Builders of model cars, boats, aircraft and small robots need a low-cost standard-size position servo. It turns a control horn to the angle that a radio receiver commands, and holds it there. It must drop into existing mounting bays and take the horns that builders already own. It works inside a hull or body that keeps it dry, with frequent reversals, and is sometimes held at stall by a jammed linkage.

This is a cheap product, sold on price. The maker moulds and assembles small radio-control goods. Its finest gear hob is module 0.3, and its assembly line has no time to adjust each unit by hand.

| Need | Target or limit |
|---|---|
| Volume | 200,000 a year |
| Panel cut-out | 41 × 20.5 mm |
| Room below the mounting face | 30 mm |
| Height above it, shaft included | 17 mm at most |
| Mounting holes | four ovals for standard grommets, 3.9 × 5.6 mm, long way across, on 48.5 × 9.5 mm |
| Output shaft | on the long centre line, 10.5 mm from the pattern's middle, toward the lead |
| Horn | 25-tooth spline, 5.9 mm; hub up to 3.5 mm deep; 2.6 mm screw |
| Stall torque on 4.8 V | 0.32 N m |
| Steady load | 1 kg at 10 mm |
| Speed on 4.8 V, unloaded | 60° in 0.18 s |
| Supply | 4.8 to 6 V, 1 A at most |
| Command | 1 to 2 ms pulses at 50 Hz give 45° each way, within 5°; longer and shorter pulses give 90° |
| Play at the shaft | 2.5° at most |
| Mass with lead | 45 g at most |
| Lead | 200 mm or longer; three-way socket, 2.54 mm pitch, for 0.64 mm square pins, supply in the middle |

## Design

Heights (z) run up from the servo's underside. Lengths (x) run from the middle of the case toward the lead.

**What the bay and the battery ask for**

1. **Load cases.** The steady load is 1 kg × 9.81 × 10 mm = 0.098 N m, about a third of stall. The structure must survive a stall on 6 V, where torque rises with voltage: 0.32 × 6/4.8 = 0.40 N m. On a 10 mm horn that is 40 N sideways on the shaft.

2. **Motor and ratio.** A brushed 17 mm motor gives 2.1 mN m at stall and 13,000 rpm free on 4.8 V. A brushless motor would last longer, but needs a costlier drive. The speed target allows a ratio of at most 13,000 / 55.6 rpm = 234. With four stages at an assumed 0.9 efficiency each, torque asks for 0.32 / (0.0021 × 0.656) = 232. I take 231, which gives 0.318 N m. The motor draws 0.7 A at stall on 4.8 V, so 0.88 A on 6 V.

**Fitting 231:1 into a room 17 mm wide**

3. **Four spur stages.** Three would save a gear. But a last stage of 31:12 leaves 89:1 for the other two, or 9.5:1 each. Even a 9-tooth pinion of module 0.3 then needs a wheel over 25 mm across, and the gear room is 17.3 mm wide.

| Stage | Teeth | Module | Face |
|---|---|---|---|
| Motor to first gear | 9:46 | 0.3 | 1 mm |
| First to second | 10:50 | 0.3 | 1.8 mm |
| Second to third | 10:35 | 0.4 | 3 mm |
| Third to output | 12:31 | 0.5 | 3.8 mm |

   Teeth grow with torque. The 16.4 mm output wheel leaves 0.25 mm to each side wall.

4. **Two pins, folded train.** In single file the first gear's axis would fall at x = -18.45 mm, almost in the end wall. So the first and third gears share a centre pin at -0.45 mm, and the second runs on an end pin at -9.45 mm. The motor axis at -8.7 mm then lies almost under the end pin. A moulded hood bridges the motor pinion and carries that pin, and the second gear has a hollow hub that covers the hood. Overlapping wheels lie 0.5 mm apart, and each stack floats 0.2 mm.

5. **Gear materials.** On 6 V the last wheel's teeth carry 0.40 N m / 7.75 mm = 52 N. I estimate a root stress of about 92 MPa with one tooth carrying all, still to be tested. That is too much for plain nylon, so the second, third and output gears are PA6 with 30 % glass. Conditioned, that bears about 110 MPa once; the teeth's life under repeated stalls and reversals is still to be worked out. Metal gears would be stronger, but cost more than this market pays. The first gear stays plain PA6, because glass would wear the brass motor pinion.

**Holding the shaft straight without ball bearings**

6. **Two plain bearings.** The output gear runs on a 5.2 mm spigot of the gear deck below and in a nylon bush above, about 9 mm apart. The 40 N on the horn, taken level with the shaft's top, puts 40 × 16/9 = 71 N on the bush, and the teeth add about 11 N. The pressure is 82 / (6 × 2.9) = 4.7 MPa, and only about 1 MPa at the steady load. Nylon bears about 7 MPa, so a ball bearing would cut friction but is not needed there. The ABS spigot takes up to 31 N from the horn and 44 N from the teeth, or 75 / (5.2 × 2.8) = 5.2 MPa, under a glass-filled hub. Its wear is to be tested; if it is too fast, the spigot needs a sleeve. Both bearings have 0.06 mm of running play, so their mould cores are trimmed on conditioned samples.

7. **Push and pull.** A 7 mm shoulder under the bush takes a pull on the horn, and the collar round the spigot takes a push. The shoulder clears the third gear's wheel by 0.2 mm, so it cannot grow.

8. **Hard stops.** A lug on the output gear meets two blocks in the top case at ±104°. Stops at ±95° would cut the full 90° short by up to 8° where neutral is 13° out. On 6 V the force is 0.40 N m / 5.5 mm = 73 N. The blocks run into the side walls, and their backs are hollowed to clear the third gear's wheel by 0.3 mm. The force acts 3.25 mm below the ceiling, where a block's root is 5 × 3 mm. With no help from the side wall I estimate 73 × 3.25 / (5 × 3² / 6) = 32 MPa there. ABS bears about 40 MPa, so the stops are to be tested. The blow of a shaft that arrives at speed comes on top and must be worked out first; it may call for blocks that are thicker at the root.

**Knowing and commanding the angle**

9. **Potentiometer on the output axis.** It knows the angle at power-up and costs little. A magnetic sensor would not wear, but needs a magnet and more circuitry. Its 220° track covers the 208° between the stops. Its flatted shaft enters a slot in the output gear, where crush ribs take out the play. It has 0.2 mm of end play against the gear's 0.1 mm above its collar, so a push on the horn does not reach it.

10. **Analog board.** A comparator circuit times each pulse against the potentiometer and drives an H-bridge. It limits the motor's current to 0.85 A ± 15 %. That is 0.72 to 0.98 A, above the 0.7 A that a stall on 4.8 V takes and under the 1 A allowed. After 2 s at stall it lowers the limit to 0.3 A, until the shaft reaches its angle. A microcontroller could trim neutral, but adds programming and a setting step to each unit. The board, 30.6 × 16.6 × 0.8 mm, lies in the lower seam and is soldered straight to the motor tabs.

**A case that four screws close**

11. **Three ABS mouldings.** A two-part case would save a moulding, but a deck moulded into either part would shut off the motor or the gears. Four 2 × 28 mm screws pass through cover and middle case and bite 5.4 mm into the top. Their heads sit in 1.4 mm notches, so nothing stands below the underside. The walls beside the motor are 1 mm thick.

12. **Lead.** Three 1.2 mm wires form a ribbon. A soft strain relief grips it and locks behind the end wall, to keep a pull off the solder. Three thin wires with a loop of slack join the potentiometer to the board.

**Making it**

- Case parts, gears and bush: injection moulded, which 200,000 a year pays for. The case parts and gears draw straight, with no slides.
- Gears: pin gates break off below the faces, away from anything that runs.
- Motor pinion: turned from brass rod, reamed to 1.48 mm and hobbed on that bore.
- Strain relief: moulded TPE. Labels: die-cut PET film.
- Bought: motor, potentiometer, hardened 1.5 mm dowel pins, screws and connector.

**Assembly**

1. Press the pinion onto the motor shaft.
2. Fit the potentiometer under the deck and drive its screw; push in the motor.
3. Press both pins into the deck.
4. Fit the first, second, output and third gears, in that order, and grease them. A post backs the potentiometer while the output gear is pressed on.
5. Press the bush into the top case, lower it on, and turn the servo over.
6. Thread the relief onto the lead, solder lead and sensor wires to the board beside the case, lay the board in, solder the motor tabs and seat the relief.
7. Fit the cover, drive four screws, test, and stick on the labels.

For service, the same four screws free the top. The third and second gears lift off their pins, and the first follows once the output gear is pulled off the potentiometer's shaft.

**Check against the brief**

| Target | Verdict |
|---|---|
| Volume | moulding suits it; the line's rate is to be tested |
| Cut-out | met by the body, 40.2 × 19.7 mm with sticker; the relief stands out 7.2 mm and must be led through first, to be tested |
| Room below, height above | met: 26.9 and 15.3 mm |
| Holes, shaft position | met: ovals 3.9 × 5.6 mm, long way across, on 48.5 × 9.5 mm; shaft at 10.5 mm |
| Horn | met: 25 teeth, 5.9 mm, 4.2 mm long, 2.1 mm pilot |
| Stall torque | 0.32 N m by calculation, for 2 s, then 0.14 N m; efficiency to be tested, as the assumed one leaves no margin and a lower one calls for a stronger motor |
| Steady load | 0.098 N m against 0.11 rated; heating and wear to be tested |
| Speed | not shown: the motor's free speed gives 60° in 0.178 s, but gear drag and run-up are not counted; to be worked out and tested, and a shortfall needs a faster motor |
| Supply | met by calculation: 0.88 A at a 6 V stall. Fast reversals would briefly draw nearly 2 × 0.88 = 1.76 A, because the spinning motor's own voltage adds to the supply's, so the board limits the current to 0.85 × 1.15 = 0.98 A at most; how much that slows a reversal is to be tested |
| Command | estimated -46° and +43° from each unit's own neutral, to be tested; counted from the case, up to 13° of error in neutral misses the 5°; 90°, at 0.55 and 2.6 ms, is not yet shown to clear the stops, as 90 + 13° of estimated error in neutral is 103° against 104°; to be tested, and if the lug touches it must be narrower |
| Play | estimated 1.8°; to be tested |
| Mass | estimated 39 g; to be weighed |
| Lead | met: about 240 mm, with a three-way 2.54 mm socket for 0.64 mm pins, supply in the middle |
| Low cost | not costed; parts, moulds and assembly time must be priced before release |

**What I accept, and what is to be tested**

- Without a trimmer, neutral may be up to 13° out. The 14.4° spline steps and the transmitter's trim take that up. Counted from the case, though, it misses the brief's 5°. Whether those may count from each unit's own neutral is still to be asked of the buyer; if not, the board needs a microcontroller whose neutral the test rig sets by itself, as the line has no time to adjust units by hand. With a receiver's widest normal pulses asking for 56°, the lug still stays 104 - 56 - 13 = 35° from its stop. The full 90° can reach 90 + 13 = 103°, just inside the stops; pulses that ask for more can still stall the motor against one. The potentiometer's track, 110° each way, has only 6° to spare at each end, so its centring is still to be checked.
- The seams are not sealed.
- There is no fuse and no brake. A jammed linkage would hold the motor at stall current, 0.88 A × 6 V = 5.3 W of heat, which can burn it out if it lasts. So after 2 s the board cuts the current to 0.3 A. In the motor's 4.8 V / 0.7 A = 6.9 Ω that makes 0.3² × 6.9 = 0.6 W, and it leaves 0.318 × 0.3 / 0.7 = 0.14 N m, which still holds the steady load of 0.098 N m. Whether the motor bears that current and the delay, and any loss of stall torque through the sensing, are to be tested. An unpowered shaft can be turned back.
- The plain nylon first gear has no margin at a 6 V stall: about 47 MPa in its small teeth, an estimate to be tested, against about 45 MPa for conditioned PA6. This stays open: the gear needs a stronger plastic without glass, such as acetal.

design.py (build123d, millimetres) builds the pieces and their assembly, and ends with product, the parts list, where each made piece names the folder of its shop programs. Its other words: bodies: what moves as one, the first standing still; joins: how the copies of a body hold; joints: a tree, each at 0 in the pose drawn; flexible: thin and springy; stops: copies that meet at the end of a range; couples: gears, screws, belts and cables; cables: drawn only; order: each copy with the way it comes from, and how far; show: about six seconds of the product at work; in_place: wound, tied or threaded where it sits; yearly: how many are made in a year; spec: the ratings, loads, sizes and flows of such a product; drives: what moves each axis; tools: tool points with their payload. Part 1 of 2:

FILE: design.py
"""Standard-size analog hobby servo: brushed motor, four nylon spur stages, potentiometer feedback.

The pieces are built upright: z runs up the shaft from the underside of the bottom cover, and +x toward the lead."""
import math
from collections import namedtuple

from build123d import *

# Case
LENGTH, WIDTH, HEIGHT, CORNER = 40, 19.6, 36.6, 1.2
LOW_SEAM, TOP_SEAM = 3.8, 24
WALL, SIDE_WALL = 1.1, 1  # the middle case is thinner beside the motor
DRAFT, DEEP_DRAFT, LIP_DRAFT = 1, 0.5, 3
PLAY, GAP, CLEAR = 0.05, 0.1, 0.2  # a side: at the lip, at a guide, beside a part that is located elsewhere
RUN = 0.06  # on the output's running diameters; the moulds' cores are trimmed to it on conditioned samples
END_FLOAT, FACE_GAP = 0.2, 0.5  # along a stack of gears, and between wheels that overlap
CRUSH, CRUSH_RIB = 0.045, 0.7  # how far a crush rib stands into what it grips, and its width
LEAD_IN, ROOT_R = 0.3, 0.3
MERGE = 0.2  # how far a rib runs on into the wall that carries it

# Top case
TOP_LENGTH, TOP_DRAFT, BEVEL = 40.2, 2, 0.5
SLOPE_X, SLOPE_ANGLE = -13.1, 33  # the two sloping corners
HUMP_X, HUMP_ANGLE, HUMP_WIDTH = -17.9, 57, 15.6  # the raised middle between them
FLANGE_SPAN, FLANGE_WIDTH, FLANGE_Z, FLANGE_T, FLANGE_CORNER = 55, 18.4, 26.9, 2, 1.2
MOUNT_PATTERN, MOUNT_SLOT = (48.5, 9.5), (5.6, 3.9)  # standard-size servo bay
GUSSET_T, GUSSET_H, GUSSET_ROOT, GUSSET_TIP = 1.8, 2.5, 19.7, 27.1
BOSS_SIDE, BOSS_H, BOSS_SLOPE, SHAFT_HOLE = 11, 1.4, 35, 6.5
LABEL_X, RECESS, RECESS_DEPTH = -7.2, (10.4, 14.2), 0.5
LABEL, LABEL_T, LABEL_CORNER = (9.2, 12.8), 0.2, 0.5
CEILING, TOP_ROOM, TOP_POST = 35.1, (38.2, 17.3), 1.8
STOP_Z, STOP_T, STOP_REACH = 30.4, 3, (4.2, 9.85)  # the reach is from beside the bush into the side wall

# Middle case
DECK, DECK_UNDER, MOTOR_Z, POT_Z = 21.8, 20.7, 19.3, 18.7  # the deck's faces, and the two seats under it
RIB, LEDGE, LIP_H, LIP_WINDOW, LOW_POST = 0.9, 1.6, 0.8, 6, 2.2
SEAT_D, CRADLE_Z, POT_BOSS = 7.2, 12, 4.1
HOOD_D, HOOD_BORE, HOOD_CEILING, HOOD_TOP = 6.2, 4.2, 24.2, 25.4  # bridges the pinion
COLLAR_D, COLLAR_Z, SPIGOT_D, SPIGOT_Z, SPIGOT_BORE = 6.6, 24.3, 5.2, 27.8, 3.4
COLLAR_RIBS, COLLAR_RIB_STEP, COLLAR_RIB_Z = 6, 50, 23.7  # a fan that is open toward gear 1

# Bottom cover
NOTCH_DEPTH, EDGE_R = 1.4, 0.3
TAB_L, TAB_H, TAIL_RING_Z, POCKET_Z = 2, 1, 2.7, 0.7

# Strain relief
LEAD_Z, WIRE_D = 2.7, 1.2
RELIEF_FLANGE, RELIEF_FLANGE_T = (9, 4.6), 1.2
RELIEF_ROOT, RELIEF_REACH = (6.6, 3.4), 7.2
RELIEF_TIP = (5.6, 2.5)
NECK_W, NECK_Z, INNER_W, INNER_Z = 6, (1.5, 4.7), 8.6, (0.75, 5.6)  # the neck, and the flange behind the wall
RIBBON_GRIP, NECK_SQUEEZE = 0.2, 0.3  # at the neck the passage is thinner than the ribbon, and the case's notch than the neck
STICKER, STICKER_Z, STICKER_T = (15.2, 9), 13.7, 0.1

# Screws: pan head tapping screws 2 mm, with the head and thread of JIS B 1122
SCREW_X, SCREW_Y = 17.7, 7.5
SCREW_D, SCREW_PITCH, SCREW_HEAD, SCREW_HEAD_H = 2, 25.4 / 40, 3.5, 1.3
CASE_SCREW_L, CASE_SCREW_THREAD, POT_SCREW_L = 28, 8, 6
SCREW_HOLE, SCREW_PILOT, PILOT_DEPTHS = 2.2, 1.65, (6.5, 9)  # at the sloping end, at the lead's end

# Gear train, 231 : 1. Shift, thinning, addendum and dedendum are in modules; the thinning of pinion and wheel is their backlash.
# The roots are fully rounded, and deeper in the two 10-tooth pinions, where they clear the wheels' tips.
# The contact ratios are 1.2 or more. All gears from the second on are of glass-filled nylon. The output's lost motion is 1.8 deg.
Teeth = namedtuple("Teeth", "count shift thinning addendum dedendum", defaults=[1, 1.25])
Stage = namedtuple("Stage", "module centres face pinion wheel")
STAGE_1 = Stage(0.3, 8.25, 1, Teeth(9, 0.4, 0.02), Teeth(46, -0.4, 0.14))
STAGE_2 = Stage(0.3, 9, 1.8, Teeth(10, 0.35, 0, dedendum=1.3), Teeth(50, -0.35, 0.14))
STAGE_3 = Stage(0.4, 9, 3, Teeth(10, 0.35, 0.06, dedendum=1.3), Teeth(35, -0.35, 0.04))
STAGE_4 = Stage(0.5, 10.95, 3.8, Teeth(12, 0.4, 0.08), Teeth(31, 0, 0, 0.9))
PRESSURE_ANGLE = 20


def ratio(stage):
    return stage.wheel.count / stage.pinion.count


def tan(degrees):
    return math.tan(math.radians(degrees))


OUTPUT_X, HORN_REACH = 10.5, 10
TRAVEL, STOP_ANGLE = 90, 104  # each way: the working range, and the hard stops beyond
CENTRE_X = OUTPUT_X - STAGE_4.centres
END_X = CENTRE_X - STAGE_2.centres
MOTOR_X = CENTRE_X - STAGE_1.centres
GEAR_1_Z = 22.2  # the wheels' undersides
GEAR_2_Z = GEAR_1_Z + STAGE_1.face + FACE_GAP
GEAR_3_Z = OUTPUT_WHEEL_Z = GEAR_2_Z + STAGE_2.face + FACE_GAP
WHEEL_3_Z = OUTPUT_WHEEL_Z + STAGE_4.face + FACE_GAP
PAD_Z, CENTRE_PAD_Z = 33.65, 32.6  # the top case's thrust faces; the centre pin's boss reaches into gear 3's dish
BELL_BORE, BELL_D, BELL_Z, BELL_T = 6.8, 8.8, 28.4, 1.1  # gear 2's hub covers the hood
PINION_L, PINION_BORE = 2.3, 1.48
PIN_D, PIN_SEAT, PIN_SOCKET, GEAR_BORE = 1.5, 1.48, 1.52, 1.54  # each pin is pressed into the deck and slips into the top case
PIN_BOSS, END_PIN_BOSS = 3.7, 3.2
GEAR_1_WAY, GEAR_2_WAY = 14.9, 16.1  # gear 1 drops past the hood, and gear 2 dips into the rim, inside these diameters
GEAR_3_WAY = 15.2  # gear 3's wheel turns inside this diameter, between the stops
DISH_D, DISH_DEPTH, DISH_HUB = 10.4, 1.1, 3.8  # gear 3's wheel is cored out
CENTRE_PIN_Z, CENTRE_PIN_L, END_PIN_Z, END_PIN_L = 19.8, 16, 25.3, 10
GATES, GATE_WELL, GATE_PAD, GATE_SINK = 3, 1.6, 2, 0.3  # the gears' pin gates break off below their faces, away from all that runs
GEAR_1_GATE_R, GEAR_2_GATE_R, GEAR_3_GATE_R, OUTPUT_GATE_X = 3.2, 4.7, 3.2, -4.6

# Output gear and its bush
SPLINE_D, SPLINE_ROOT, SPLINE_TOP = 5.9, 5.4, 42.2
SPLINE_TEETH = 25  # for standard 25T servo horns
SPLINE_GROOVE = ((0, -0.06), (0.4, -0.35), (0.4, 0.35), (0, 0.06))  # from the root outward
HORN_PILOT, HORN_PILOT_DEPTH = 2.1, 6.5  # for a 2.6 mm horn screw
SHOULDER_D, HUB_D, HUB_BORE_Z, RIM_BORE = 7, 7.4, 28, 11.6
WEB_Z, WEB_T, SLOT_Z, SLOT_RIB_PITCH = 27.1, 1.8, 32.7, 1.6
LUG_W, LUG_REACH, LUG_TOP = 2.4, 6.8, 33.3
BUSH_D, BUSH_L, BEARING_D, BUSH_CLOSURE = 8, 3.2, 6, 0.06  # pressing it in closes its bore to the bearing's size
BUSH_BORE, JOURNAL_D = BEARING_D + BUSH_CLOSURE, BEARING_D - RUN

# Motor, from its front face
MOTOR_D, MOTOR_L, MOTOR_SHAFT_D, MOTOR_SHAFT_L = 17, 15.2, 1.5, 4.4
KEY_X, KEY_HOLE, KEY_DEPTH = -5.6, 2, 1.2  # the hole in its face that clocks it
NOSE_D, NOSE_L, TAIL_D, TAIL_L = 5, 1.4, 4.6, 2.6
TERMINAL_Y, CAN_TAB_X, TERMINAL, TERMINAL_L, TERMINAL_FOOT = 5.8, -4.4, (1.5, 0.3), 2, (3, 2, 0.15)

# Potentiometer, from its front face
POT_SIDE, POT_H, POT_BUSH_D, POT_BUSH_L = 10, 4.5, 5, 2.3
POT_SHAFT_D, POT_FLATS, POT_SHAFT_L, POT_FLAT_L = 3, 1.8, 12.5, 4.5
POT_END_PLAY = 0.2  # more than the output gear has above its collar, so the collar takes a push on the horn
POT_EAR_X, POT_EAR_D, POT_EAR_T = -7.25, 3.7, 2
POT_LUG_X, POT_LUG_PITCH, POT_LUG_L, POT_WIRE_D = 5.15, 2.5, 2, 0.9
POT_EAR_Z = POT_Z - POT_H
SENSOR_LOOP = [(13, 9.5), (8.8, 10.4), (5.6, 11.5), (2.8, 9), (5.4, 6.5), (8, 6.5)]  # (x, z) of its wires' slack, which lets the board be lifted

# Control board; it lies face down with its back in the lower seam
BOARD, BOARD_T, BOARD_CHAMFER = (30.6, 16.6), 0.8, 3
BOARD_TAIL_HOLE, BOARD_SLOT = 5, (2, 0.7)
LEAD_PAD_X, LEAD_PAD_PITCH, LEAD_HOLE = 13.7, 2.2, 1
POT_PAD_X, POT_HOLE = 10.8, 0.7
BOARD_RIBS_X = (0.5, OUTPUT_X)
BOARD_PEG_Y, BOARD_SCALLOP = 8, 3  # a peg on each of the two ribs nearer the lead meets a scallop in the board's edge

# Plug: JR servo socket, 2.54 mm pitch, for 0.64 mm square pins
PLUG_L, PLUG_W, PLUG_T, PLUG_PITCH, PLUG_KEY = 14.4, 7.8, 2.7, 2.54, 0.5
PLUG_GRIP, PLUG_WINDOW = (4.6, 8.3, 3.2), (5.2, 3)  # the rear block; where the latch window starts, and its length
PLUG_NOTCH = (1, 1.2)  # depth and floor of the notch in each side wall, which runs out at the rear block
CONTACT_SIDE, CONTACT_L, CONTACT_BOX_L, PLUG_FRONT_WALL = 1.7, 11.5, 5.4, 0.7
PLUG_TIP, PLUG_TURN = (32.4, -28.2, 2.4), (-22, -29, 28)

HANK_FOOT, HANK_LEAN, HANK_SKEW, TIE_TURN = (-0.2, -30.4, 2.45), 38, 10, -20
TIE_AT, TIE_BORE, TIE_T, TIE_W, TIE_PITCH, TIE_TURNS, TIE_TAIL = (52.5, 26.7), 6.6, 0.5, 2.8, 3, 2.2, 3.8
HANK = [(47.5, 20), (50.5, 25), (50.6, 31), (48.7, 38.5), (47.9, 45.5), (49.5, 51.5), (53.8, 54.2), (58.2, 50.5), (59.2, 44.5),
        (57.8, 38.5), (54.7, 31), (54.6, 25), (54.9, 16.5), (55, 9), (54.2, 3), (50.4, -0.3), (46.7, 4), (48.2, 11), (51, 17.5),
        (53.25, 25), (53.35, 31), (56.3, 38.5), (57.8, 44.5), (57.1, 49.8), (53.8, 52.8), (50.7, 50.7), (49.3, 45.5), (50.1, 38.5),
        (51.95, 31), (51.9, 25), (49.8, 18)]
LEAD_SWING = [((33, -4.6, 9.5), 35), ((38.5, -7.6, 9.9), 70), ((43.5, -11.5, 12.8), 110)]  # the ribbon's middle, and its twist

GEAR_1_H, GEAR_2_H, GEAR_3_H = GEAR_3_Z - END_FLOAT / 3 - GEAR_1_Z, PAD_Z - END_FLOAT / 2 - GEAR_2_Z, CENTRE_PAD_Z - END_FLOAT / 3 - GEAR_3_Z
OUTPUT_Z = COLLAR_Z + END_FLOAT / 2  # the output gear's origin: the underside of its hub
UP = (Align.CENTER, Align.CENTER, Align.MIN)
DOWN = (Align.CENTER, Align.CENTER, Align.MAX)
SCREW_PLACES = [(sx * SCREW_X, sy * SCREW_Y) for sx in (-1, 1) for sy in (-1, 1)]
LOW_ROOM, COVER_ROOM = ((LENGTH - 2 * WALL, WIDTH - 2 * side) for side in (SIDE_WALL, WALL))


def post(at, d, z0, z1, draft=DRAFT, foot_r=0.0, tip_r=0.0):
    """A round boss or core pin, d across at z0, that narrows toward z1; its foot may be blended and its tip rounded."""
    way = math.copysign(1, z1 - z0)
    blend_z, tip = z0 + way * foot_r, (d / 2 - (abs(z1 - z0) - foot_r) * tan(draft), z1)
    with BuildPart() as pin:
        with BuildSketch(Plane.XZ) as profile:
            with BuildLine():
                Polyline((d / 2, blend_z), tip, (0, z1), (0, z0), (d / 2 + foot_r, z0))
                if foot_r:
                    TangentArc((d / 2, blend_z), (d / 2 + foot_r, z0), tangent=(0, -way))
            make_face()
            if tip_r:
                fillet(profile.vertices().sort_by_distance((*tip, 0))[0], tip_r)
        revolve(axis=Axis.Z)
    return Pos(*at) * pin.part


def socket(at, d, z0, z1, draft=0):
    """A hole that opens at z0 with a lead-in and ends at z1."""
    depth = z1 - z0
    with BuildPart() as hole:
        with BuildSketch(Plane.XZ):
            Polygon((0, z0), (d / 2 + LEAD_IN * tan(30), z0), (d / 2, z0 + math.copysign(LEAD_IN, depth)),
                    (d / 2 - abs(depth) * tan(draft), z1), (0, z1), align=None)
        revolve(axis=Axis.Z)
    return Pos(*at) * hole.part


def crush_rib(z0, z1):
    """A round rib that grows from a blind hole's floor at z0, and ends with a lead-in short of its mouth at z1."""
    return post((0, 0), CRUSH_RIB, z0, z1 - math.copysign(LEAD_IN, z1 - z0), 0, tip_r=ROOT_R)


def rib(x_range, y_range, z0, z1, draft=DEEP_DRAFT):
    """A rib that grows from z0 and has the given outline at its free edge z1."""
    with BuildPart() as blade:
        with BuildSketch(Plane.XY.offset(z0)):
            with Locations((sum(x_range) / 2, sum(y_range) / 2)):
                Rectangle(*(abs(b - a) + 2 * abs(z1 - z0) * tan(draft) for a, b in (x_range, y_range)))
        extrude(amount=z1 - z0, taper=draft)
    return blade.part


def room(size, post_r, z0, z1, draft, inset=0.0, end_r=0.0):
    """The inside of a case part between its four corner posts; it narrows from z0 to z1, where its edges may be rounded."""
    with BuildPart() as inside:
        for z in (z0, z1):
            less = inset + abs(z - z0) * tan(draft)
            r = post_r + less
            with BuildSketch(Plane.XY.offset(z)):
                Rectangle(size[0] - 2 * less, size[1] - 2 * less)
                with GridLocations(2 * (SCREW_X + r), 2 * (SCREW_Y + r), 2, 2):
                    RectangleRounded(4 * r, 4 * r, r, mode=Mode.SUBTRACT)
        loft(ruled=True)
        if end_r:
            fillet(inside.faces().sort_by(Axis.Z)[-1 if z1 > z0 else 0].edges(), end_r)
    return inside.part


def end_slopes(inset=0.0):
    """What the far end of the top loses: a steep chamfer across it, and a long slope at each corner beside the hump."""
    def wedge(x, angle):
        x += inset / math.sin(math.radians(angle))
        return (x + 1 / tan(angle), HEIGHT + 1), (-LENGTH / 2 - 1, HEIGHT + 1), (-LENGTH / 2 - 1, HEIGHT - (x + LENGTH / 2 + 1) * tan(angle))

    half, depth = HUMP_WIDTH / 2 - inset, HEIGHT - FLANGE_Z
    with BuildPart() as cut:
        with BuildSketch(Plane.XZ):
            Polygon(*wedge(SLOPE_X, SLOPE_ANGLE), align=None)
        extrude(amount=WIDTH, both=True)
        with BuildSketch(Plane.YZ):
            Polygon((0, HEIGHT + 2), (0, HEIGHT - depth), (half + depth * tan(TOP_DRAFT), HEIGHT - depth), (half, HEIGHT - BEVEL),
                    (half - BEVEL - 2, HEIGHT + 2), align=None)
            mirror(about=Plane.YZ)
        extrude(amount=LENGTH, both=True, mode=Mode.SUBTRACT)
        with BuildSketch(Plane.XZ):
            Polygon(*wedge(HUMP_X, HUMP_ANGLE), align=None)
        extrude(amount=WIDTH, both=True)
    return cut.part


def shaft_way():
    return post((OUTPUT_X, 0), SHAFT_HOLE, PAD_Z + BUSH_L, HEIGHT + BOSS_H)


def stop(side):
    """The block between bush housing and side wall that the output gear's lug meets at one end of its travel."""
    face = -LUG_W / 2 - PLAY
    block = rib((face - STOP_T, face), [side * y for y in STOP_REACH], CEILING, STOP_Z)
    return Pos(OUTPUT_X, 0) * Rot(0, 0, side * (STOP_ANGLE - 90)) * block


def bush_seat():
    """Six flat lands grip the bush and carry its load."""
    with BuildPart() as seat:
        with BuildSketch(Plane.XY.offset(PAD_Z)):
            Circle(BUSH_D / 2 + GAP)
            with PolarLocations(BUSH_D / 2, 6):
                Rectangle(2 * CRUSH_RIB, CRUSH_RIB, mode=Mode.SUBTRACT)
        extrude(amount=BUSH_L)
        add(socket((0, 0), BUSH_D - 2 * CRUSH, PAD_Z, PAD_Z + BUSH_L))
    return Pos(OUTPUT_X, 0) * seat.part


def make_top_case():
    flange_top = FLANGE_Z + FLANGE_T
    with BuildPart() as gear_room:
        add(room(TOP_ROOM, TOP_POST, TOP_SEAM, CEILING, TOP_DRAFT, end_r=ROOT_R))
        add(end_slopes(WALL), mode=Mode.SUBTRACT)

    with BuildPart() as case:
        with BuildSketch(Plane.XY.offset(TOP_SEAM)):
            RectangleRounded(TOP_LENGTH, WIDTH, CORNER)
        extrude(amount=HEIGHT - TOP_SEAM, taper=TOP_DRAFT)
        chamfer(case.faces().sort_by(Axis.Z)[-1].edges(), BEVEL)
        add(end_slopes(), mode=Mode.SUBTRACT)

        # Flanges with a gusset each; the end walls stand square beneath them
        with BuildPart() as flanges:
            with BuildSketch(Plane.XY.offset(FLANGE_Z)):
                RectangleRounded(FLANGE_SPAN, FLANGE_WIDTH, FLANGE_CORNER)
            extrude(amount=FLANGE_T, taper=DRAFT)
            fillet(flanges.faces().sort_by(Axis.Z)[-1].edges(), EDGE_R)
        with BuildSketch(Plane.XY.offset(TOP_SEAM)):
            RectangleRounded(TOP_LENGTH, WIDTH, CORNER)
            Rectangle(FLANGE_SPAN, FLANGE_WIDTH, mode=Mode.INTERSECT)
        extrude(amount=FLANGE_Z - TOP_SEAM)
        with BuildSketch(Plane.XZ):
            Polygon((-GUSSET_TIP, flange_top), (GUSSET_TIP, flange_top), (GUSSET_ROOT, flange_top + GUSSET_H),
                    (-GUSSET_ROOT, flange_top + GUSSET_H), align=None)
        extrude(amount=GUSSET_T / 2, both=True)
        with BuildSketch(Plane.XY.offset(FLANGE_Z)):
            with GridLocations(*MOUNT_PATTERN, 2, 2):
                SlotOverall(*MOUNT_SLOT, rotation=90)
        extrude(amount=FLANGE_T, mode=Mode.SUBTRACT)

        # Square boss and label recess
        with BuildSketch(Plane.XY.offset(HEIGHT)):
            with Locations((OUTPUT_X, 0)):
                Rectangle(BOSS_SIDE, BOSS_SIDE)
        extrude(amount=BOSS_H, taper=BOSS_SLOPE)
        with BuildSketch(Plane.XY.offset(HEIGHT)):
            with Locations((LABEL_X, 0)):
                RectangleRounded(*RECESS, EDGE_R)
        extrude(amount=-RECESS_DEPTH, taper=LIP_DRAFT, mode=Mode.SUBTRACT)

        add(gear_room.part, mode=Mode.SUBTRACT)

        # Bush housing and stops
        add(post((OUTPUT_X, 0), BUSH_D + 2 * (GAP + WALL), CEILING, PAD_Z, foot_r=ROOT_R))
        add([stop(side) for side in (-1, 1)])
        add(post((CENTRE_X, 0), GEAR_3_WAY, STOP_Z, PAD_Z), mode=Mode.SUBTRACT)  # hollows the stops' backs
        add(bush_seat(), mode=Mode.SUBTRACT)
        add(shaft_way(), mode=Mode.SUBTRACT)

        # Pin sockets and screw pilots
        for x, pad, pin_top in ((CENTRE_X, CENTRE_PAD_Z, CENTRE_PIN_Z + CENTRE_PIN_L), (END_X, PAD_Z, END_PIN_Z + END_PIN_L)):
            add(post((x, 0), PIN_BOSS, CEILING, pad, foot_r=ROOT_R))
            add(socket((x, 0), PIN_SOCKET, pad, pin_top + CLEAR), mode=Mode.SUBTRACT)
        add([socket((x, y), SCREW_PILOT, TOP_SEAM, TOP_SEAM + PILOT_DEPTHS[x > 0], DEEP_DRAFT) for x, y in SCREW_PLACES], mode=Mode.SUBTRACT)
    return case.part


def gear_1_way():
    """The room that gear 1 needs as it drops past the hood."""
    return post((CENTRE_X, 0), GEAR_1_WAY, HOOD_TOP, DECK, LIP_DRAFT)


def pinion_way():
    return post((MOTOR_X, 0), HOOD_BORE, MOTOR_Z, HOOD_CEILING)


def spigot_way():
    return post((OUTPUT_X, 0), SPIGOT_BORE, POT_Z, SPIGOT_Z, DEEP_DRAFT)


def screw_cores():
    """Each screw's way through the middle case is cored from both ends: (from below, from above)."""
    middle = (LOW_SEAM + TOP_SEAM) / 2
    mouth = SCREW_HOLE + 2 * (middle - LOW_SEAM) * tan(DEEP_DRAFT)
    return [[post(at, mouth, z, middle, DEEP_DRAFT) for at in SCREW_PLACES] for z in (LOW_SEAM, TOP_SEAM)]


def make_middle_case():
    wall_y, pot_screw_x = LOW_ROOM[1] / 2, OUTPUT_X + POT_EAR_X
    centre_pad, end_pad = GEAR_1_Z - END_FLOAT / 3, BELL_Z - END_FLOAT / 2
    with BuildPart() as hood:
        add(post((END_X, 0), HOOD_D, DECK, HOOD_TOP))
        add(gear_1_way(), mode=Mode.SUBTRACT)
        add(post((END_X, 0), END_PIN_BOSS, HOOD_TOP, end_pad, DEEP_DRAFT))

    with BuildPart() as collar_ribs:
        with Locations((OUTPUT_X, 0)), PolarLocations(0, COLLAR_RIBS, COLLAR_RIB_STEP * (1 - COLLAR_RIBS) / 2, COLLAR_RIB_STEP * COLLAR_RIBS):
            add(rib((SPIGOT_D / 2, LENGTH / 3), (-WALL / 2, WALL / 2), DECK, COLLAR_RIB_Z, DRAFT))
        add(room(TOP_ROOM, TOP_POST, TOP_SEAM + LIP_H, DECK, DRAFT, RIB / 2), mode=Mode.INTERSECT)

    with BuildPart() as case:
        with BuildSketch(Plane.XY.offset(LOW_SEAM)):
            RectangleRounded(LENGTH, WIDTH, CORNER)
        extrude(amount=TOP_SEAM - LOW_SEAM, taper=DEEP_DRAFT)
        add(room(LOW_ROOM, LOW_POST, LOW_SEAM, DECK_UNDER, DEEP_DRAFT, end_r=ROOT_R), mode=Mode.SUBTRACT)

        # The lip that locates the top case, open beside gear 2's wheel, with the gear deck sunk inside it
        add(room(TOP_ROOM, TOP_POST, TOP_SEAM, TOP_SEAM + LIP_H, LIP_DRAFT, PLAY))
        add(room(TOP_ROOM, TOP_POST, TOP_SEAM + LIP_H, DECK, DRAFT, RIB + 2 * PLAY), mode=Mode.SUBTRACT)
        add(rib((END_X - LIP_WINDOW / 2, END_X + LIP_WINDOW / 2), (-WIDTH, WIDTH), TOP_SEAM + LIP_H, TOP_SEAM, LIP_DRAFT), mode=Mode.SUBTRACT)
        add(post((END_X, 0), GEAR_2_WAY, TOP_SEAM + LIP_H, GEAR_2_Z - FACE_GAP), mode=Mode.SUBTRACT)

        # On the deck: the hood with the end pin's boss, gear 1's pad, and the output's ribbed collar and spigot
        add(hood.part)
        add(post((CENTRE_X, 0), PIN_BOSS, DECK, centre_pad))
        add(post((OUTPUT_X, 0), COLLAR_D, DECK, COLLAR_Z))
        add(post((OUTPUT_X, 0), SPIGOT_D, COLLAR_Z, SPIGOT_Z, 0))
        chamfer(case.edges().filter_by(GeomType.CIRCLE).filter_by_position(Axis.Z, SPIGOT_Z, SPIGOT_Z), LEAD_IN)
        add(collar_ribs.part)

        # Under the deck: seats, the motor's cradle with four crush ribs and a peg, the potentiometer's cheeks and screw boss,
        # and ribs down to the board, with its two pegs
        for x, d, z in ((MOTOR_X, SEAT_D, MOTOR_Z), (OUTPUT_X, SEAT_D, POT_Z), (CENTRE_X, PIN_BOSS, MOTOR_Z)):
            add(post((x, 0), d, DECK_UNDER, z))
        cradle = MOTOR_D / 2 + CLEAR
        add(rib((MOTOR_X + cradle, MOTOR_X + cradle + RIB), (-wall_y, wall_y), DECK_UNDER, CRADLE_Z))
        add(rib((-LOW_ROOM[0] / 2, MOTOR_X - cradle), (-RIB / 2, RIB / 2), DECK_UNDER, CRADLE_Z))
        with Locations((MOTOR_X, 0)), PolarLocations((MOTOR_D + CRUSH_RIB) / 2 - CRUSH, 4):
            add(crush_rib(DECK_UNDER, CRADLE_Z))
        add(post((MOTOR_X + KEY_X, 0), KEY_HOLE - PLAY, DECK_UNDER, MOTOR_Z - KEY_DEPTH + CLEAR, DEEP_DRAFT, tip_r=ROOT_R))
        add(post((pot_screw_x, 0), POT_BOSS, DECK_UNDER, POT_EAR_Z + POT_EAR_T, DEEP_DRAFT))
        add(rib((MOTOR_X + cradle + RIB / 2, pot_screw_x), (-POT_BOSS / 3, POT_BOSS / 3), DECK_UNDER, POT_EAR_Z + POT_EAR_T))
        cheek = POT_SIDE / 2 + GAP
        for side in (-1, 1):
            add(rib((OUTPUT_X - POT_SIDE / 3, OUTPUT_X + POT_SIDE / 3), (side * cheek, side * (cheek + RIB)), DECK_UNDER, POT_EAR_Z + POT_EAR_T))
            add(rib((OUTPUT_X - RIB / 2, OUTPUT_X + RIB / 2), (side * (cheek + RIB / 2), side * wall_y), DECK_UNDER, POT_EAR_Z + POT_EAR_T))
            add([rib((x - RIB / 2, x + RIB / 2), (side * (wall_y - LEDGE), side * (wall_y + MERGE)), DECK_UNDER, LOW_SEAM) for x in BOARD_RIBS_X])
            add(post((OUTPUT_X, side * (BOARD_PEG_Y + CRUSH_RIB / 2)), CRUSH_RIB, LOW_SEAM, LOW_SEAM - BOARD_T, LIP_DRAFT, tip_r=CLEAR))

        # Bores
        add(socket((MOTOR_X, 0), NOSE_D + PLAY, MOTOR_Z, MOTOR_Z + NOSE_L + CLEAR), mode=Mode.SUBTRACT)
        add(pinion_way(), mode=Mode.SUBTRACT)
        add(socket((OUTPUT_X, 0), POT_BUSH_D + GAP, POT_Z, POT_Z + POT_BUSH_L + CLEAR), mode=Mode.SUBTRACT)
        add(spigot_way(), mode=Mode.SUBTRACT)
        add(socket((CENTRE_X, 0), PIN_SEAT, centre_pad, CENTRE_PIN_Z), mode=Mode.SUBTRACT)
        add(socket((END_X, 0), PIN_SEAT, end_pad, END_PIN_Z), mode=Mode.SUBTRACT)
        add(socket((pot_screw_x, 0), SCREW_PILOT, POT_EAR_Z + POT_EAR_T, DECK_UNDER, DEEP_DRAFT), mode=Mode.SUBTRACT)
        for cores in screw_cores():
            add(cores, mode=Mode.SUBTRACT)
        add(relief_notch(), mode=Mode.SUBTRACT)
    return case.part


def relief_notch():
    """It lies across the lower seam and squeezes the relief's neck; each part of it has a lead-in at the seam."""
    half, low, high = (NECK_W - NECK_SQUEEZE) / 2, NECK_Z[0] + NECK_SQUEEZE / 2, NECK_Z[1] - NECK_SQUEEZE / 2
    with BuildPart() as notch:
        with BuildSketch(Plane.YZ.offset(LENGTH / 2)):
            Polygon((0, low), (half, low), (half, LOW_SEAM - LEAD_IN), (half + LEAD_IN, LOW_SEAM), (half, LOW_SEAM + LEAD_IN), (half, high), (0, high), align=None)
            mirror(about=Plane.YZ)
        extrude(amount=-2 * WALL)
    return notch.part


def make_bottom_cover():
    wall_y, ledge_z = LOW_ROOM[1] / 2, LOW_SEAM - BOARD_T - GAP
    with BuildPart() as notch:
        for z in (0, NOTCH_DEPTH):
            with BuildSketch(Plane.XY.offset(z)):
                less = z * tan(DRAFT)
                RectangleRounded(4 * LOW_POST - 2 * less, 4 * LOW_POST - 2 * less, LOW_POST - less)
        loft(ruled=True)

    with BuildPart() as cover:
        with BuildSketch(Plane.XY.offset(LOW_SEAM)):
            RectangleRounded(LENGTH, WIDTH, CORNER)
        extrude(amount=-LOW_SEAM, taper=DRAFT)
        fillet(cover.faces().sort_by(Axis.Z)[0].edges(), EDGE_R)

        # The inside steps over the notches
        add(room(COVER_ROOM, LOW_POST, LOW_SEAM, NOTCH_DEPTH + WALL, DRAFT), mode=Mode.SUBTRACT)
        add(room(COVER_ROOM, LOW_POST + RIB, LOW_SEAM, WALL, DRAFT, end_r=ROOT_R), mode=Mode.SUBTRACT)

        # Tabs that locate the middle case, ledges for the board and the ring for the motor's tail
        tab_x, tab_y = SCREW_X - LOW_POST - GAP, wall_y - GAP
        for side in (-1, 1):
            for end in (-1, 1):
                foot_x, foot_y = (tab_x - TAB_L - GAP, SCREW_X - LOW_POST + MERGE), (tab_y - RIB - GAP, wall_y + MERGE)
                add(rib([end * x for x in foot_x], [side * y for y in foot_y], WALL, LOW_SEAM))
                add(rib((end * (tab_x - TAB_L), end * tab_x), (side * (tab_y - RIB), side * tab_y), LOW_SEAM, LOW_SEAM + TAB_H, LIP_DRAFT))
            add([rib((x - RIB / 2, x + RIB / 2), (side * (wall_y - LEDGE), side * (wall_y + MERGE)), WALL, ledge_z) for x in BOARD_RIBS_X])
        add(post((MOTOR_X, 0), TAIL_D + 2 * (GAP + WALL), WALL, TAIL_RING_Z, foot_r=ROOT_R))
        add(socket((MOTOR_X, 0), TAIL_D + 2 * GAP, TAIL_RING_Z, WALL), mode=Mode.SUBTRACT)

        # A crush rib across that ring presses the motor onto its seat; a pocket takes the relief's inner flange
        tail_z, reach = MOTOR_Z - MOTOR_L - TAIL_L, TAIL_D / 2 + GAP + MERGE
        add(rib((MOTOR_X - CRUSH_RIB / 2, MOTOR_X + CRUSH_RIB / 2), (-reach, reach), WALL, tail_z + CRUSH))
        add(rib((LENGTH / 2 - 2 * WALL - GAP, LENGTH / 2 - WALL - PLAY), (-INNER_W / 2, INNER_W / 2), NOTCH_DEPTH, POCKET_Z), mode=Mode.SUBTRACT)

        # Notches for the screw heads and the lead
        with GridLocations(2 * (SCREW_X + LOW_POST), 2 * (SCREW_Y + LOW_POST), 2, 2):
            add(notch.part, mode=Mode.SUBTRACT)
        add(relief_notch(), mode=Mode.SUBTRACT)
        with Locations(*SCREW_PLACES):
            Hole(SCREW_HOLE / 2)
    return cover.part


def gear_outline(module, teeth, shift, thinning, addendum, dedendum, tooth_at):
    """Involute teeth; each root is one arc, tangent to both flanks. One tooth points tooth_at degrees from +x."""
    alpha, step = math.radians(PRESSURE_ANGLE), math.tau / teeth
    pitch_r = module * teeth / 2
    base_r, tip_r, root_r = pitch_r * math.cos(alpha), pitch_r + module * (addendum + shift), pitch_r - module * (dedendum - shift)

    def involute(angle):
        return math.tan(angle) - angle

    def slope(r):
        return math.acos(min(base_r / r, 1))

    def half_tooth(r):
        return (math.pi / 2 + 2 * shift * math.tan(alpha) - thinning) / teeth + involute(alpha) - involute(slope(r))

    def polar(r, angle):
        return r * math.cos(angle), r * math.sin(angle)

    # The flank's foot is where the tangent arc just reaches the root circle
    low, high = root_r, root_r + module
    for _ in range(30):
        foot_r = (low + high) / 2
        half_gap = step / 2 - half_tooth(foot_r)
        floor_r = foot_r * (math.cos(slope(foot_r)) - math.sin(half_gap)) / math.cos(slope(foot_r) + half_gap)
        low, high = (foot_r, high) if floor_r < root_r else (low, foot_r)

    radii = [foot_r + (tip_r - foot_r) * k / 5 for k in range(6)]
    rising, falling = ([polar(r, side * half_tooth(r)) for r in radii] for side in (-1, 1))
    with BuildLine() as tooth:
        for side, flank in ((-1, rising), (1, falling)):
            Spline(*flank, tangents=[polar(1, side * (half_tooth(r) - slope(r))) for r in (foot_r, tip_r)])
        ThreePointArc(rising[-1], (tip_r, 0), falling[-1])
        ThreePointArc(falling[0], polar(root_r, step / 2), polar(foot_r, step - half_tooth(foot_r)))
    return Face(Wire([edge.rotate(Axis.Z, tooth_at + 360 * k / teeth) for k in range(teeth) for edge in tooth.edges()]))


def pinion_outline(stage, toward):
    """A tooth points toward the mating wheel."""
    return gear_outline(stage.module, *stage.pinion, toward)


def wheel_outline(stage, toward):
    """A gap points toward the mating pinion."""
    return gear_outline(stage.module, *stage.wheel, toward + 180 / stage.wheel.count)


def pin_bore(z0, z1):
    """A gear's running bore, with a lead-in below."""
    with BuildPart() as bore:
        with BuildSketch(Plane.XZ):
            Polygon((0, z0), ((GEAR_BORE + LEAD_IN) / 2, z0), (GEAR_BORE / 2, z0 + LEAD_IN), (GEAR_BORE / 2, z1), (0, z1), align=None)
        revolve(axis=Axis.Z)
    return bore.part


def gate_places(radius):
    return [(place.position.X, place.position.Y) for place in PolarLocations(radius, GATES).local_locations]


def gate_wells(radius):
    return [post(at, GATE_WELL, 0, GATE_SINK, 30) for at in gate_places(radius)]


def make_motor_pinion():
    with BuildPart() as pinion:
        with BuildSketch():
            add(pinion_outline(STAGE_1, 0))
            Circle(PINION_BORE / 2, mode=Mode.SUBTRACT)
        extrude(amount=PINION_L)
    return pinion.part


def make_gear_1():
    with BuildPart() as gear:
        with BuildSketch():
            add(wheel_outline(STAGE_1, 180))
        extrude(amount=STAGE_1.face)
        with BuildSketch():
            add(pinion_outline(STAGE_2, 180))
        extrude(amount=GEAR_1_H)
        add(pin_bore(0, GEAR_1_H), mode=Mode.SUBTRACT)
        add(gate_wells(GEAR_1_GATE_R), mode=Mode.SUBTRACT)
    return gear.part


def make_gear_2():
    ceiling = BELL_Z - GEAR_2_Z
    with BuildPart() as gear:
        with BuildSketch():
            add(wheel_outline(STAGE_2, 0))
        extrude(amount=STAGE_2.face)
        add(post((0, 0), BELL_D, STAGE_2.face, ceiling + BELL_T, foot_r=ROOT_R, tip_r=2 * ROOT_R))
        with BuildSketch(Plane.XY.offset(ceiling)):
            add(pinion_outline(STAGE_3, 0))
        extrude(amount=GEAR_2_H - ceiling)
        add(post((0, 0), BELL_BORE, 0, ceiling, tip_r=ROOT_R), mode=Mode.SUBTRACT)
        add(pin_bore(ceiling, GEAR_2_H), mode=Mode.SUBTRACT)
        add(gate_wells(GEAR_2_GATE_R), mode=Mode.SUBTRACT)
    return gear.part


def make_gear_3():
    wheel_z = WHEEL_3_Z - GEAR_3_Z
    wheel_top = wheel_z + STAGE_3.face
    with BuildPart() as gear:
        with BuildSketch():
            add(pinion_outline(STAGE_4, 0))
        extrude(amount=wheel_z)
        with BuildSketch(Plane.XY.offset(wheel_z)):
            add(wheel_outline(STAGE_3, 180))
        extrude(amount=STAGE_3.face)
        add(post((0, 0), DISH_D, wheel_top, wheel_top - DISH_DEPTH, tip_r=ROOT_R), mode=Mode.SUBTRACT)
        add(post((0, 0), DISH_HUB, wheel_top - DISH_DEPTH, GEAR_3_H, 30))
        add([post(at, GATE_PAD, wheel_top - DISH_DEPTH, wheel_top - GATE_SINK, LIP_DRAFT) for at in gate_places(GEAR_3_GATE_R)])
        add(pin_bore(0, GEAR_3_H), mode=Mode.SUBTRACT)
    return gear.part


def flatted_shaft(more=0.0):
    """The potentiometer shaft's section across its flats."""
    with BuildSketch() as section:
        Circle((POT_SHAFT_D + more) / 2)
        Rectangle(2 * POT_SHAFT_D, POT_FLATS + more, mode=Mode.INTERSECT)
    return section.sketch


def make_output_gear():
    wheel_z, web_z, shoulder, spline_z, top = (z - OUTPUT_Z for z in (OUTPUT_WHEEL_Z, WEB_Z, PAD_Z - END_FLOAT / 2, HEIGHT + BOSS_H, SPLINE_TOP))
    bore_z, journal_top = HUB_BORE_Z - OUTPUT_Z, shoulder + BUSH_L - END_FLOAT
    with BuildPart() as spline:
        with BuildSketch(Plane.XY.offset(spline_z)):
            Circle(SPLINE_D / 2)
        extrude(amount=top - spline_z, taper=DEEP_DRAFT)
        with BuildSketch(Plane.XY.offset(spline_z)):
            with Locations((SPLINE_ROOT / 2, 0)):
                Polygon(*SPLINE_GROOVE, align=None)
        groove = extrude(amount=top - spline_z + 1, dir=(-tan(DRAFT), 0, 1), mode=Mode.PRIVATE)
        with PolarLocations(0, SPLINE_TEETH):
            add(groove, mode=Mode.SUBTRACT)
        with BuildSketch(Plane.XZ):
            Polygon((SPLINE_ROOT / 2, top), (SPLINE_D / 2, top), (SPLINE_D / 2, top - LEAD_IN), align=None)
        revolve(axis=Axis.Z, mode=Mode.SUBTRACT)

    with BuildPart() as gear:
        # Toothed rim on a web
        with BuildSketch(Plane.XY.offset(wheel_z)):
            add(wheel_outline(STAGE_4, 180))
        extrude(amount=STAGE_4.face)
        add(post((0, 0), RIM_BORE, wheel_z, web_z, LIP_DRAFT, tip_r=ROOT_R), mode=Mode.SUBTRACT)
        add(post((0, 0), RIM_BORE, wheel_z + STAGE_4.face, web_z + WEB_T, LIP_DRAFT, tip_r=ROOT_R), mode=Mode.SUBTRACT)

        # Hub, thrust shoulder, journal, stop lug, and opposite the lug a rib for the gate
        add(post((0, 0), HUB_D, web_z, 0, foot_r=ROOT_R))
        add(post((0, 0), SHOULDER_D, web_z + WEB_T, shoulder, DEEP_DRAFT, foot_r=ROOT_R))
        add(post((0, 0), JOURNAL_D, shoulder, journal_top, 0))
        add(post((0, 0), JOURNAL_D, journal_top, spline_z, DEEP_DRAFT))
        add(rib((JOURNAL_D / 3, LUG_REACH), (-LUG_W / 2, LUG_W / 2), web_z + WEB_T, LUG_TOP - OUTPUT_Z))
        add(rib((-RIM_BORE / 2 - MERGE, MERGE - HUB_D / 2), (-GATE_WELL / 2, GATE_WELL / 2), web_z, GATE_SINK, DRAFT))

        add(spline.part)
        add(socket((0, 0), HORN_PILOT, top, top - HORN_PILOT_DEPTH, DEEP_DRAFT), mode=Mode.SUBTRACT)

        # Bore for the deck's spigot, and the slot that turns the potentiometer; crush ribs take the play out of its flats
        add(socket((0, 0), SPIGOT_D + RUN, 0, bore_z), mode=Mode.SUBTRACT)
        with BuildSketch(Plane.XY.offset(bore_z)):
            add(flatted_shaft(2 * GAP + PLAY))
        extrude(amount=SLOT_Z - HUB_BORE_Z, taper=DEEP_DRAFT, mode=Mode.SUBTRACT)
        with GridLocations(SLOT_RIB_PITCH, POT_FLATS + CRUSH_RIB - 2 * CRUSH, 2, 2):
            add(crush_rib(SLOT_Z - OUTPUT_Z, bore_z))
    return gear.part


def make_output_bush():
    with BuildPart() as bush:
        Cylinder(BUSH_D / 2, BUSH_L, align=UP)
        chamfer(bush.faces().sort_by(Axis.Z)[-1].edges(), LEAD_IN)
        Hole(BUSH_BORE / 2)
        chamfer(bush.faces().sort_by(Axis.Z)[0].inner_wires()[0].edges(), PLAY)
    return bush.part


def ribbon_way():
    """The strain relief's passage: a funnel at the tip, where the lead is threaded in, and tightest at the neck, where the case clamps it.
    Its origin is on the case's end face, in the middle of the ribbon."""
    with BuildPart() as way:
        for x, wider, thicker in ((-2 * WALL, -RIBBON_GRIP, -RIBBON_GRIP), (RELIEF_REACH - WALL, 0, 0), (RELIEF_REACH, 2 * LEAD_IN, GAP)):
            with BuildSketch(Plane.YZ.offset(x)):
                SlotOverall(3 * WIRE_D + wider, WIRE_D + thicker)
        loft(ruled=True)
    return way.part


def make_strain_relief():
    with BuildPart() as relief:
        with BuildSketch(Plane.YZ):
            RectangleRounded(*RELIEF_FLANGE, 0.8)
        extrude(amount=RELIEF_FLANGE_T)
        fillet(relief.faces().sort_by(Axis.X)[-1].edges(), 0.4)
        fillet(relief.faces().sort_by(Axis.X)[0].edges(), CLEAR)
        for x, size in ((RELIEF_FLANGE_T, RELIEF_ROOT), (RELIEF_REACH, RELIEF_TIP)):
            with BuildSketch(Plane.YZ.offset(x)):
                RectangleRounded(*size, 0.6)
        loft()

        # The neck lies in the case's notch, with a flange behind the wall whose edges lead the wall into the groove
        with BuildSketch(Plane.YZ):
            with Locations((0, NECK_Z[0] - LEAD_Z)):
                Rectangle(NECK_W, NECK_Z[1] - NECK_Z[0], align=(Align.CENTER, Align.MIN))
        extrude(amount=-WALL - PLAY)
        with BuildSketch(Plane.YZ.offset(-WALL - PLAY)):
            with Locations((0, INNER_Z[0] - LEAD_Z)):
                Rectangle(INNER_W, INNER_Z[1] - INNER_Z[0], align=(Align.CENTER, Align.MIN))
        extrude(amount=PLAY - WALL)
        groove_edges = relief.edges().filter_by(Axis.Y).filter_by_position(Axis.X, -WALL - 2 * PLAY, -WALL).sort_by(Axis.Z)
        chamfer([groove_edges[0], groove_edges[-1]], CLEAR)
        add(ribbon_way(), mode=Mode.SUBTRACT)
    return relief.part


def make_top_label():
    with BuildPart() as label:
        with BuildSketch():
            RectangleRounded(*LABEL, LABEL_CORNER)
        extrude(amount=LABEL_T)
    return label.part


def make_side_sticker():
    with BuildPart() as sticker:
        with BuildSketch():
            RectangleRounded(*STICKER, LABEL_CORNER)
        extrude(amount=STICKER_T)
    return sticker.part


def make_control_board():
    with BuildPart() as board:
        with BuildSketch() as outline:
            Rectangle(*BOARD)
            chamfer(outline.vertices(), BOARD_CHAMFER)
            with Locations((OUTPUT_X, 0)), GridLocations(0, 2 * (BOARD_PEG_Y - GAP) + BOARD_SCALLOP, 1, 2):
                Circle(BOARD_SCALLOP / 2, mode=Mode.SUBTRACT)
            with Locations((MOTOR_X, 0)):
                Circle(BOARD_TAIL_HOLE / 2, mode=Mode.SUBTRACT)
                with GridLocations(0, 2 * TERMINAL_Y, 1, 2):
                    SlotOverall(*BOARD_SLOT, mode=Mode.SUBTRACT)
                with Locations((CAN_TAB_X, 0)):
                    SlotOverall(*BOARD_SLOT, rotation=90, mode=Mode.SUBTRACT)
            for x, pitch, d in ((LEAD_PAD_X, LEAD_PAD_PITCH, LEAD_HOLE), (POT_PAD_X, POT_LUG_PITCH, POT_HOLE)):
                with Locations((x, 0)), GridLocations(0, pitch, 1, 3):
                    Circle(d / 2, mode=Mode.SUBTRACT)
        extrude(amount=BOARD_T)
    return board.part


def make_motor():
    with BuildPart() as motor:
        Cylinder(MOTOR_D / 2, MOTOR_L, align=DOWN)
        fillet(motor.faces().sort_by(Axis.Z)[-1].edges(), 0.8)
        chamfer(motor.faces().sort_by(Axis.Z)[0].edges(), 0.2)
        Cylinder(NOSE_D / 2, NOSE_L, align=UP)
        chamfer(motor.faces().sort_by(Axis.Z)[-1].edges(), LEAD_IN)
        with Locations((0, 0, -MOTOR_L)):
            Cylinder(TAIL_D / 2, TAIL_L, align=DOWN)
            fillet(motor.faces().sort_by(Axis.Z)[0].edges(), 0.5)
            with GridLocations(0, 2 * TERMINAL_Y, 1, 2):
                Box(*TERMINAL_FOOT, align=DOWN)
                Box(*TERMINAL, TERMINAL_L, align=DOWN)
            with Locations((CAN_TAB_X, 0)):
                Box(*TERMINAL[::-1], TERMINAL_L, align=DOWN)
        with Locations((KEY_X, 0)):
            Hole(KEY_HOLE / 2, KEY_DEPTH)
        with Locations((0, 0, NOSE_L)):
            Cylinder((MOTOR_SHAFT_D + PLAY) / 2, MOTOR_L + TAIL_L, align=DOWN, mode=Mode.SUBTRACT)
    return motor.part


def make_motor_shaft():
    with BuildPart() as shaft:
        with Locations((0, 0, MOTOR_SHAFT_L)):
            Cylinder(MOTOR_SHAFT_D / 2, MOTOR_SHAFT_L + MOTOR_L + TAIL_L - NOSE_L - PLAY, align=DOWN)
        chamfer(shaft.edges().filter_by(GeomType.CIRCLE), 0.15)
    return shaft.part


def make_potentiometer():
    with BuildPart() as pot:
        with BuildSketch():
            RectangleRounded(POT_SIDE, POT_SIDE, 0.8)
        extrude(amount=-POT_H)
        Cylinder(POT_BUSH_D / 2, POT_BUSH_L, align=UP)
        chamfer(pot.faces().sort_by(Axis.Z)[-1].edges(), LEAD_IN)
        with BuildSketch(Plane.XY.offset(-POT_H)):
            with Locations((POT_EAR_X / 2, 0)):
                SlotCenterToCenter(-POT_EAR_X, POT_EAR_D)
            with Locations((POT_EAR_X, 0)):
                Circle(SCREW_HOLE / 2, mode=Mode.SUBTRACT)
        extrude(amount=POT_EAR_T)
        with Locations((POT_LUG_X, 0, -POT_H / 2)), GridLocations(0, POT_LUG_PITCH, 1, 3):
            Box(2 * POT_LUG_X - POT_SIDE, 1.2, POT_H / 2 + POT_LUG_L, align=DOWN)
        with Locations((0, 0, 1 - POT_H)):
            Cylinder((POT_SHAFT_D + PLAY) / 2, POT_H + POT_BUSH_L, align=UP, mode=Mode.SUBTRACT)
    return pot.part


def make_potentiometer_shaft():
    with BuildPart() as shaft:
        with BuildSketch(Plane.XY.offset(POT_SHAFT_L - POT_FLAT_L)):
            add(flatted_shaft())
        extrude(amount=POT_FLAT_L)
        chamfer(shaft.faces().sort_by(Axis.Z)[-1].edges(), LEAD_IN)
        with Locations((0, 0, POT_SHAFT_L - POT_FLAT_L)):
            Cylinder(POT_SHAFT_D / 2, POT_SHAFT_L - POT_FLAT_L + POT_H - 1 - POT_END_PLAY, align=DOWN)
    return shaft.part


def make_pin(length):
    with BuildPart() as pin:
        Cylinder(PIN_D / 2, length, align=UP)
        chamfer(pin.edges().filter_by(GeomType.CIRCLE), 0.15)
    return pin.part


def make_screw(length):
    with BuildPart() as screw:
        Cylinder(SCREW_HEAD / 2, SCREW_HEAD_H, align=UP)
        fillet(screw.faces().sort_by(Axis.Z)[-1].edges(), 0.8)
        Cylinder(SCREW_D / 2, length, align=DOWN)
        chamfer(screw.faces().sort_by(Axis.Z)[0].edges(), 0.4)
        with BuildSketch(Plane.XZ):
            Polygon((-1.1, SCREW_HEAD_H), (-0.3, 0.2), (0.3, 0.2), (1.1, SCREW_HEAD_H), align=None)
        wing = extrude(amount=0.25, both=True, mode=Mode.SUBTRACT)
        add(wing.rotate(Axis.Z, 90), mode=Mode.SUBTRACT)
    return screw.part

def make_plug_housing():
    """Its origin is the middle of the mating face; the wires enter from +x."""
    cavity, (window_x, window_l) = CONTACT_SIDE + 0.1, PLUG_WINDOW
    notch_z, notch_l = PLUG_NOTCH[0] - PLUG_T / 2, PLUG_NOTCH[1]
    with BuildPart() as plug:
        with BuildSketch(Plane.YZ) as section:
            Rectangle(PLUG_W, PLUG_T)
            chamfer(section.vertices().group_by(Axis.Y)[-1], PLUG_KEY)
        extrude(amount=PLUG_L)
        with Locations((PLUG_L - PLUG_GRIP[0] / 2, 0, 0)):
            Box(*PLUG_GRIP)
        with BuildSketch(Plane.YZ):
            with GridLocations(PLUG_PITCH, 0, 3, 1):
                Rectangle(1.5, 1.5)
        extrude(amount=PLUG_FRONT_WALL, taper=22, mode=Mode.SUBTRACT)
        with BuildSketch(Plane.YZ.offset(PLUG_FRONT_WALL)):
            with GridLocations(PLUG_PITCH, 0, 3, 1):
                Rectangle(cavity, cavity)
        extrude(amount=PLUG_L, mode=Mode.SUBTRACT)

        # The window leaves one latch tongue standing behind each contact's box
        with BuildSketch(Plane.XY.offset(-PLUG_T / 2)):
            with Locations((window_x + window_l / 2, 0)):
                Rectangle(window_l, PLUG_W)
            with Locations((window_x + window_l, 0)), GridLocations(0, PLUG_PITCH, 1, 3):
                Rectangle(2 * (window_x + window_l - PLUG_FRONT_WALL - CONTACT_BOX_L - 0.1), 1.2, mode=Mode.SUBTRACT)
        extrude(amount=(PLUG_T - cavity) / 2 + 0.1, mode=Mode.SUBTRACT)
        for y in (-PLUG_W / 2, PLUG_W / 2):
            with BuildSketch(Plane.XZ.offset(y)):
                Polygon((window_x, -PLUG_T / 2), (PLUG_L - PLUG_GRIP[0], -PLUG_T / 2), (window_x + notch_l, notch_z), (window_x, notch_z), align=None)
            extrude(amount=cavity / 3, both=True, mode=Mode.SUBTRACT)
        with BuildSketch(Plane.XZ):
            barb_x = PLUG_FRONT_WALL + CONTACT_BOX_L + 0.1
            Polygon((barb_x, -cavity / 2), (barb_x + 1.5, -cavity / 2), (barb_x, 0.4 - cavity / 2), align=None)
        barb = extrude(amount=0.5, both=True)
        with GridLocations(0, 2 * PLUG_PITCH, 1, 2):
            add(barb)
    return plug.part


def make_socket_contact():
    crimp_l = CONTACT_L - CONTACT_BOX_L
    with BuildPart() as contact:
        with BuildSketch(Plane.YZ):
            Rectangle(CONTACT_SIDE, CONTACT_SIDE)
        extrude(amount=CONTACT_BOX_L)
        with BuildSketch(Plane.YZ):
            Rectangle(0.7, 0.7)
        extrude(amount=CONTACT_BOX_L - 0.4, mode=Mode.SUBTRACT)
        with BuildSketch(Plane.YZ.offset(CONTACT_BOX_L)):
            with Locations((0, 0.25)):
                RectangleRounded(1.3, 1.2, 0.4)
        extrude(amount=crimp_l)
        with BuildSketch(Plane.YZ.offset(CONTACT_L)):
            Circle(CONTACT_SIDE / 2 - PLAY)
        extrude(amount=-crimp_l / 3)
    return contact.part


def make_twist_tie():
    radius, rise = (TIE_BORE + TIE_T) / 2, TIE_PITCH * TIE_TURNS
    with BuildPart() as tie:
        with BuildLine():
            coil = Helix(TIE_PITCH, rise, radius, center=(0, 0, -rise / 2), lefthand=True)
        with BuildSketch(Plane.XZ):
            with Locations((radius, -rise / 2)):
                SlotOverall(TIE_W, TIE_T, rotation=90)
                with Locations((TIE_T / 2, 0)):
                    Circle(0.4)
        sweep(is_frenet=True)
        extrude(tie.faces().filter_by(GeomType.PLANE).sort_by(Axis.Z)[-1], amount=TIE_TAIL, dir=coil % 1)
    return tie.part


LYING = Pos(0, 0, WIDTH / 2) * Rot(90, 0, 0)
FLIP = Rot(180, 0, 0)
SHAFT_WAY = (0, -1, 0)
PLUG = Pos(*PLUG_TIP) * Rot(0, 0, PLUG_TURN[2]) * Rot(0, PLUG_TURN[1], 0) * Rot(PLUG_TURN[0], 0, 0)
HANK_PLANE = Pos(*HANK_FOOT) * Rot(90 - HANK_LEAN, 0, 0)
STICKER_PLACE = Pos(0, WIDTH / 2 - (STICKER_Z - LOW_SEAM) * tan(DEEP_DRAFT), STICKER_Z) * Rot(DEEP_DRAFT - 90, 0, 0)


def placed(frame, x, y, z):
    return (frame * Pos(x, y, z)).position


def rounded(vector):
    return [round(v, 3) for v in vector]


def on_axis(x, z):
    return rounded(placed(LYING, x, 0, z))


def wire(d, finish, points, first=None, last=None):
    """A wire that runs smoothly through the points."""
    ways = [(b - here).normalized() + (here - a).normalized() for a, here, b in zip(points, points[1:], points[2:])]
    ways = [first or points[1] - points[0], *ways, last or points[-1] - points[-2]]
    return {"d": d, "finish": finish, "through": [["case", rounded(p), rounded(way.normalized())] for p, way in zip(points, ways)]}


def lead_wire(k, finish):
    """One wire of the ribbon, from its pad to its contact: k is -1 for ground, 0 for supply and 1 for signal."""
    inside = [placed(LYING, LEAD_PAD_X, k * LEAD_PAD_PITCH, LOW_SEAM - BOARD_T - WIRE_D / 2 - 0.1)]
    inside += [placed(LYING, LENGTH / 2 + x, k * WIRE_D, LEAD_Z) for x in (-2 * WALL, RELIEF_FLANGE_T, RELIEF_REACH)]
    swing = [Vector(at) + Vector(0, 0, k * WIRE_D).rotate(Axis.X, -twist) for at, twist in LEAD_SWING]
    hank = [placed(HANK_PLANE, x - (k + 1) * WIRE_D * tan(HANK_SKEW), v, -(k + 1) * WIRE_D) for x, v in HANK]
    plug = [placed(PLUG, x, k * pitch, 0) for x, pitch in ((PLUG_L + 4.5, 1.6), (PLUG_L, PLUG_PITCH), (PLUG_FRONT_WALL + CONTACT_L, PLUG_PITCH))]
    return wire(WIRE_D, finish, inside + swing + hank + plug, first=Vector(1, 0, 0))


def sensor_wire(k, finish):
    """From one of the potentiometer's lugs, through a loop, down to its hole in the board."""
    lug, pad = placed(LYING, OUTPUT_X + POT_LUG_X, k * POT_LUG_PITCH, POT_EAR_Z - POT_LUG_L), placed(LYING, POT_PAD_X, k * POT_LUG_PITCH, LOW_SEAM)
    loop = [placed(LYING, x, k * 2 * POT_WIRE_D, z) for x, z in SENSOR_LOOP]
    return wire(POT_WIRE_D, finish, [lug, *loop, pad], first=-Vector(SHAFT_WAY), last=-Vector(SHAFT_WAY))
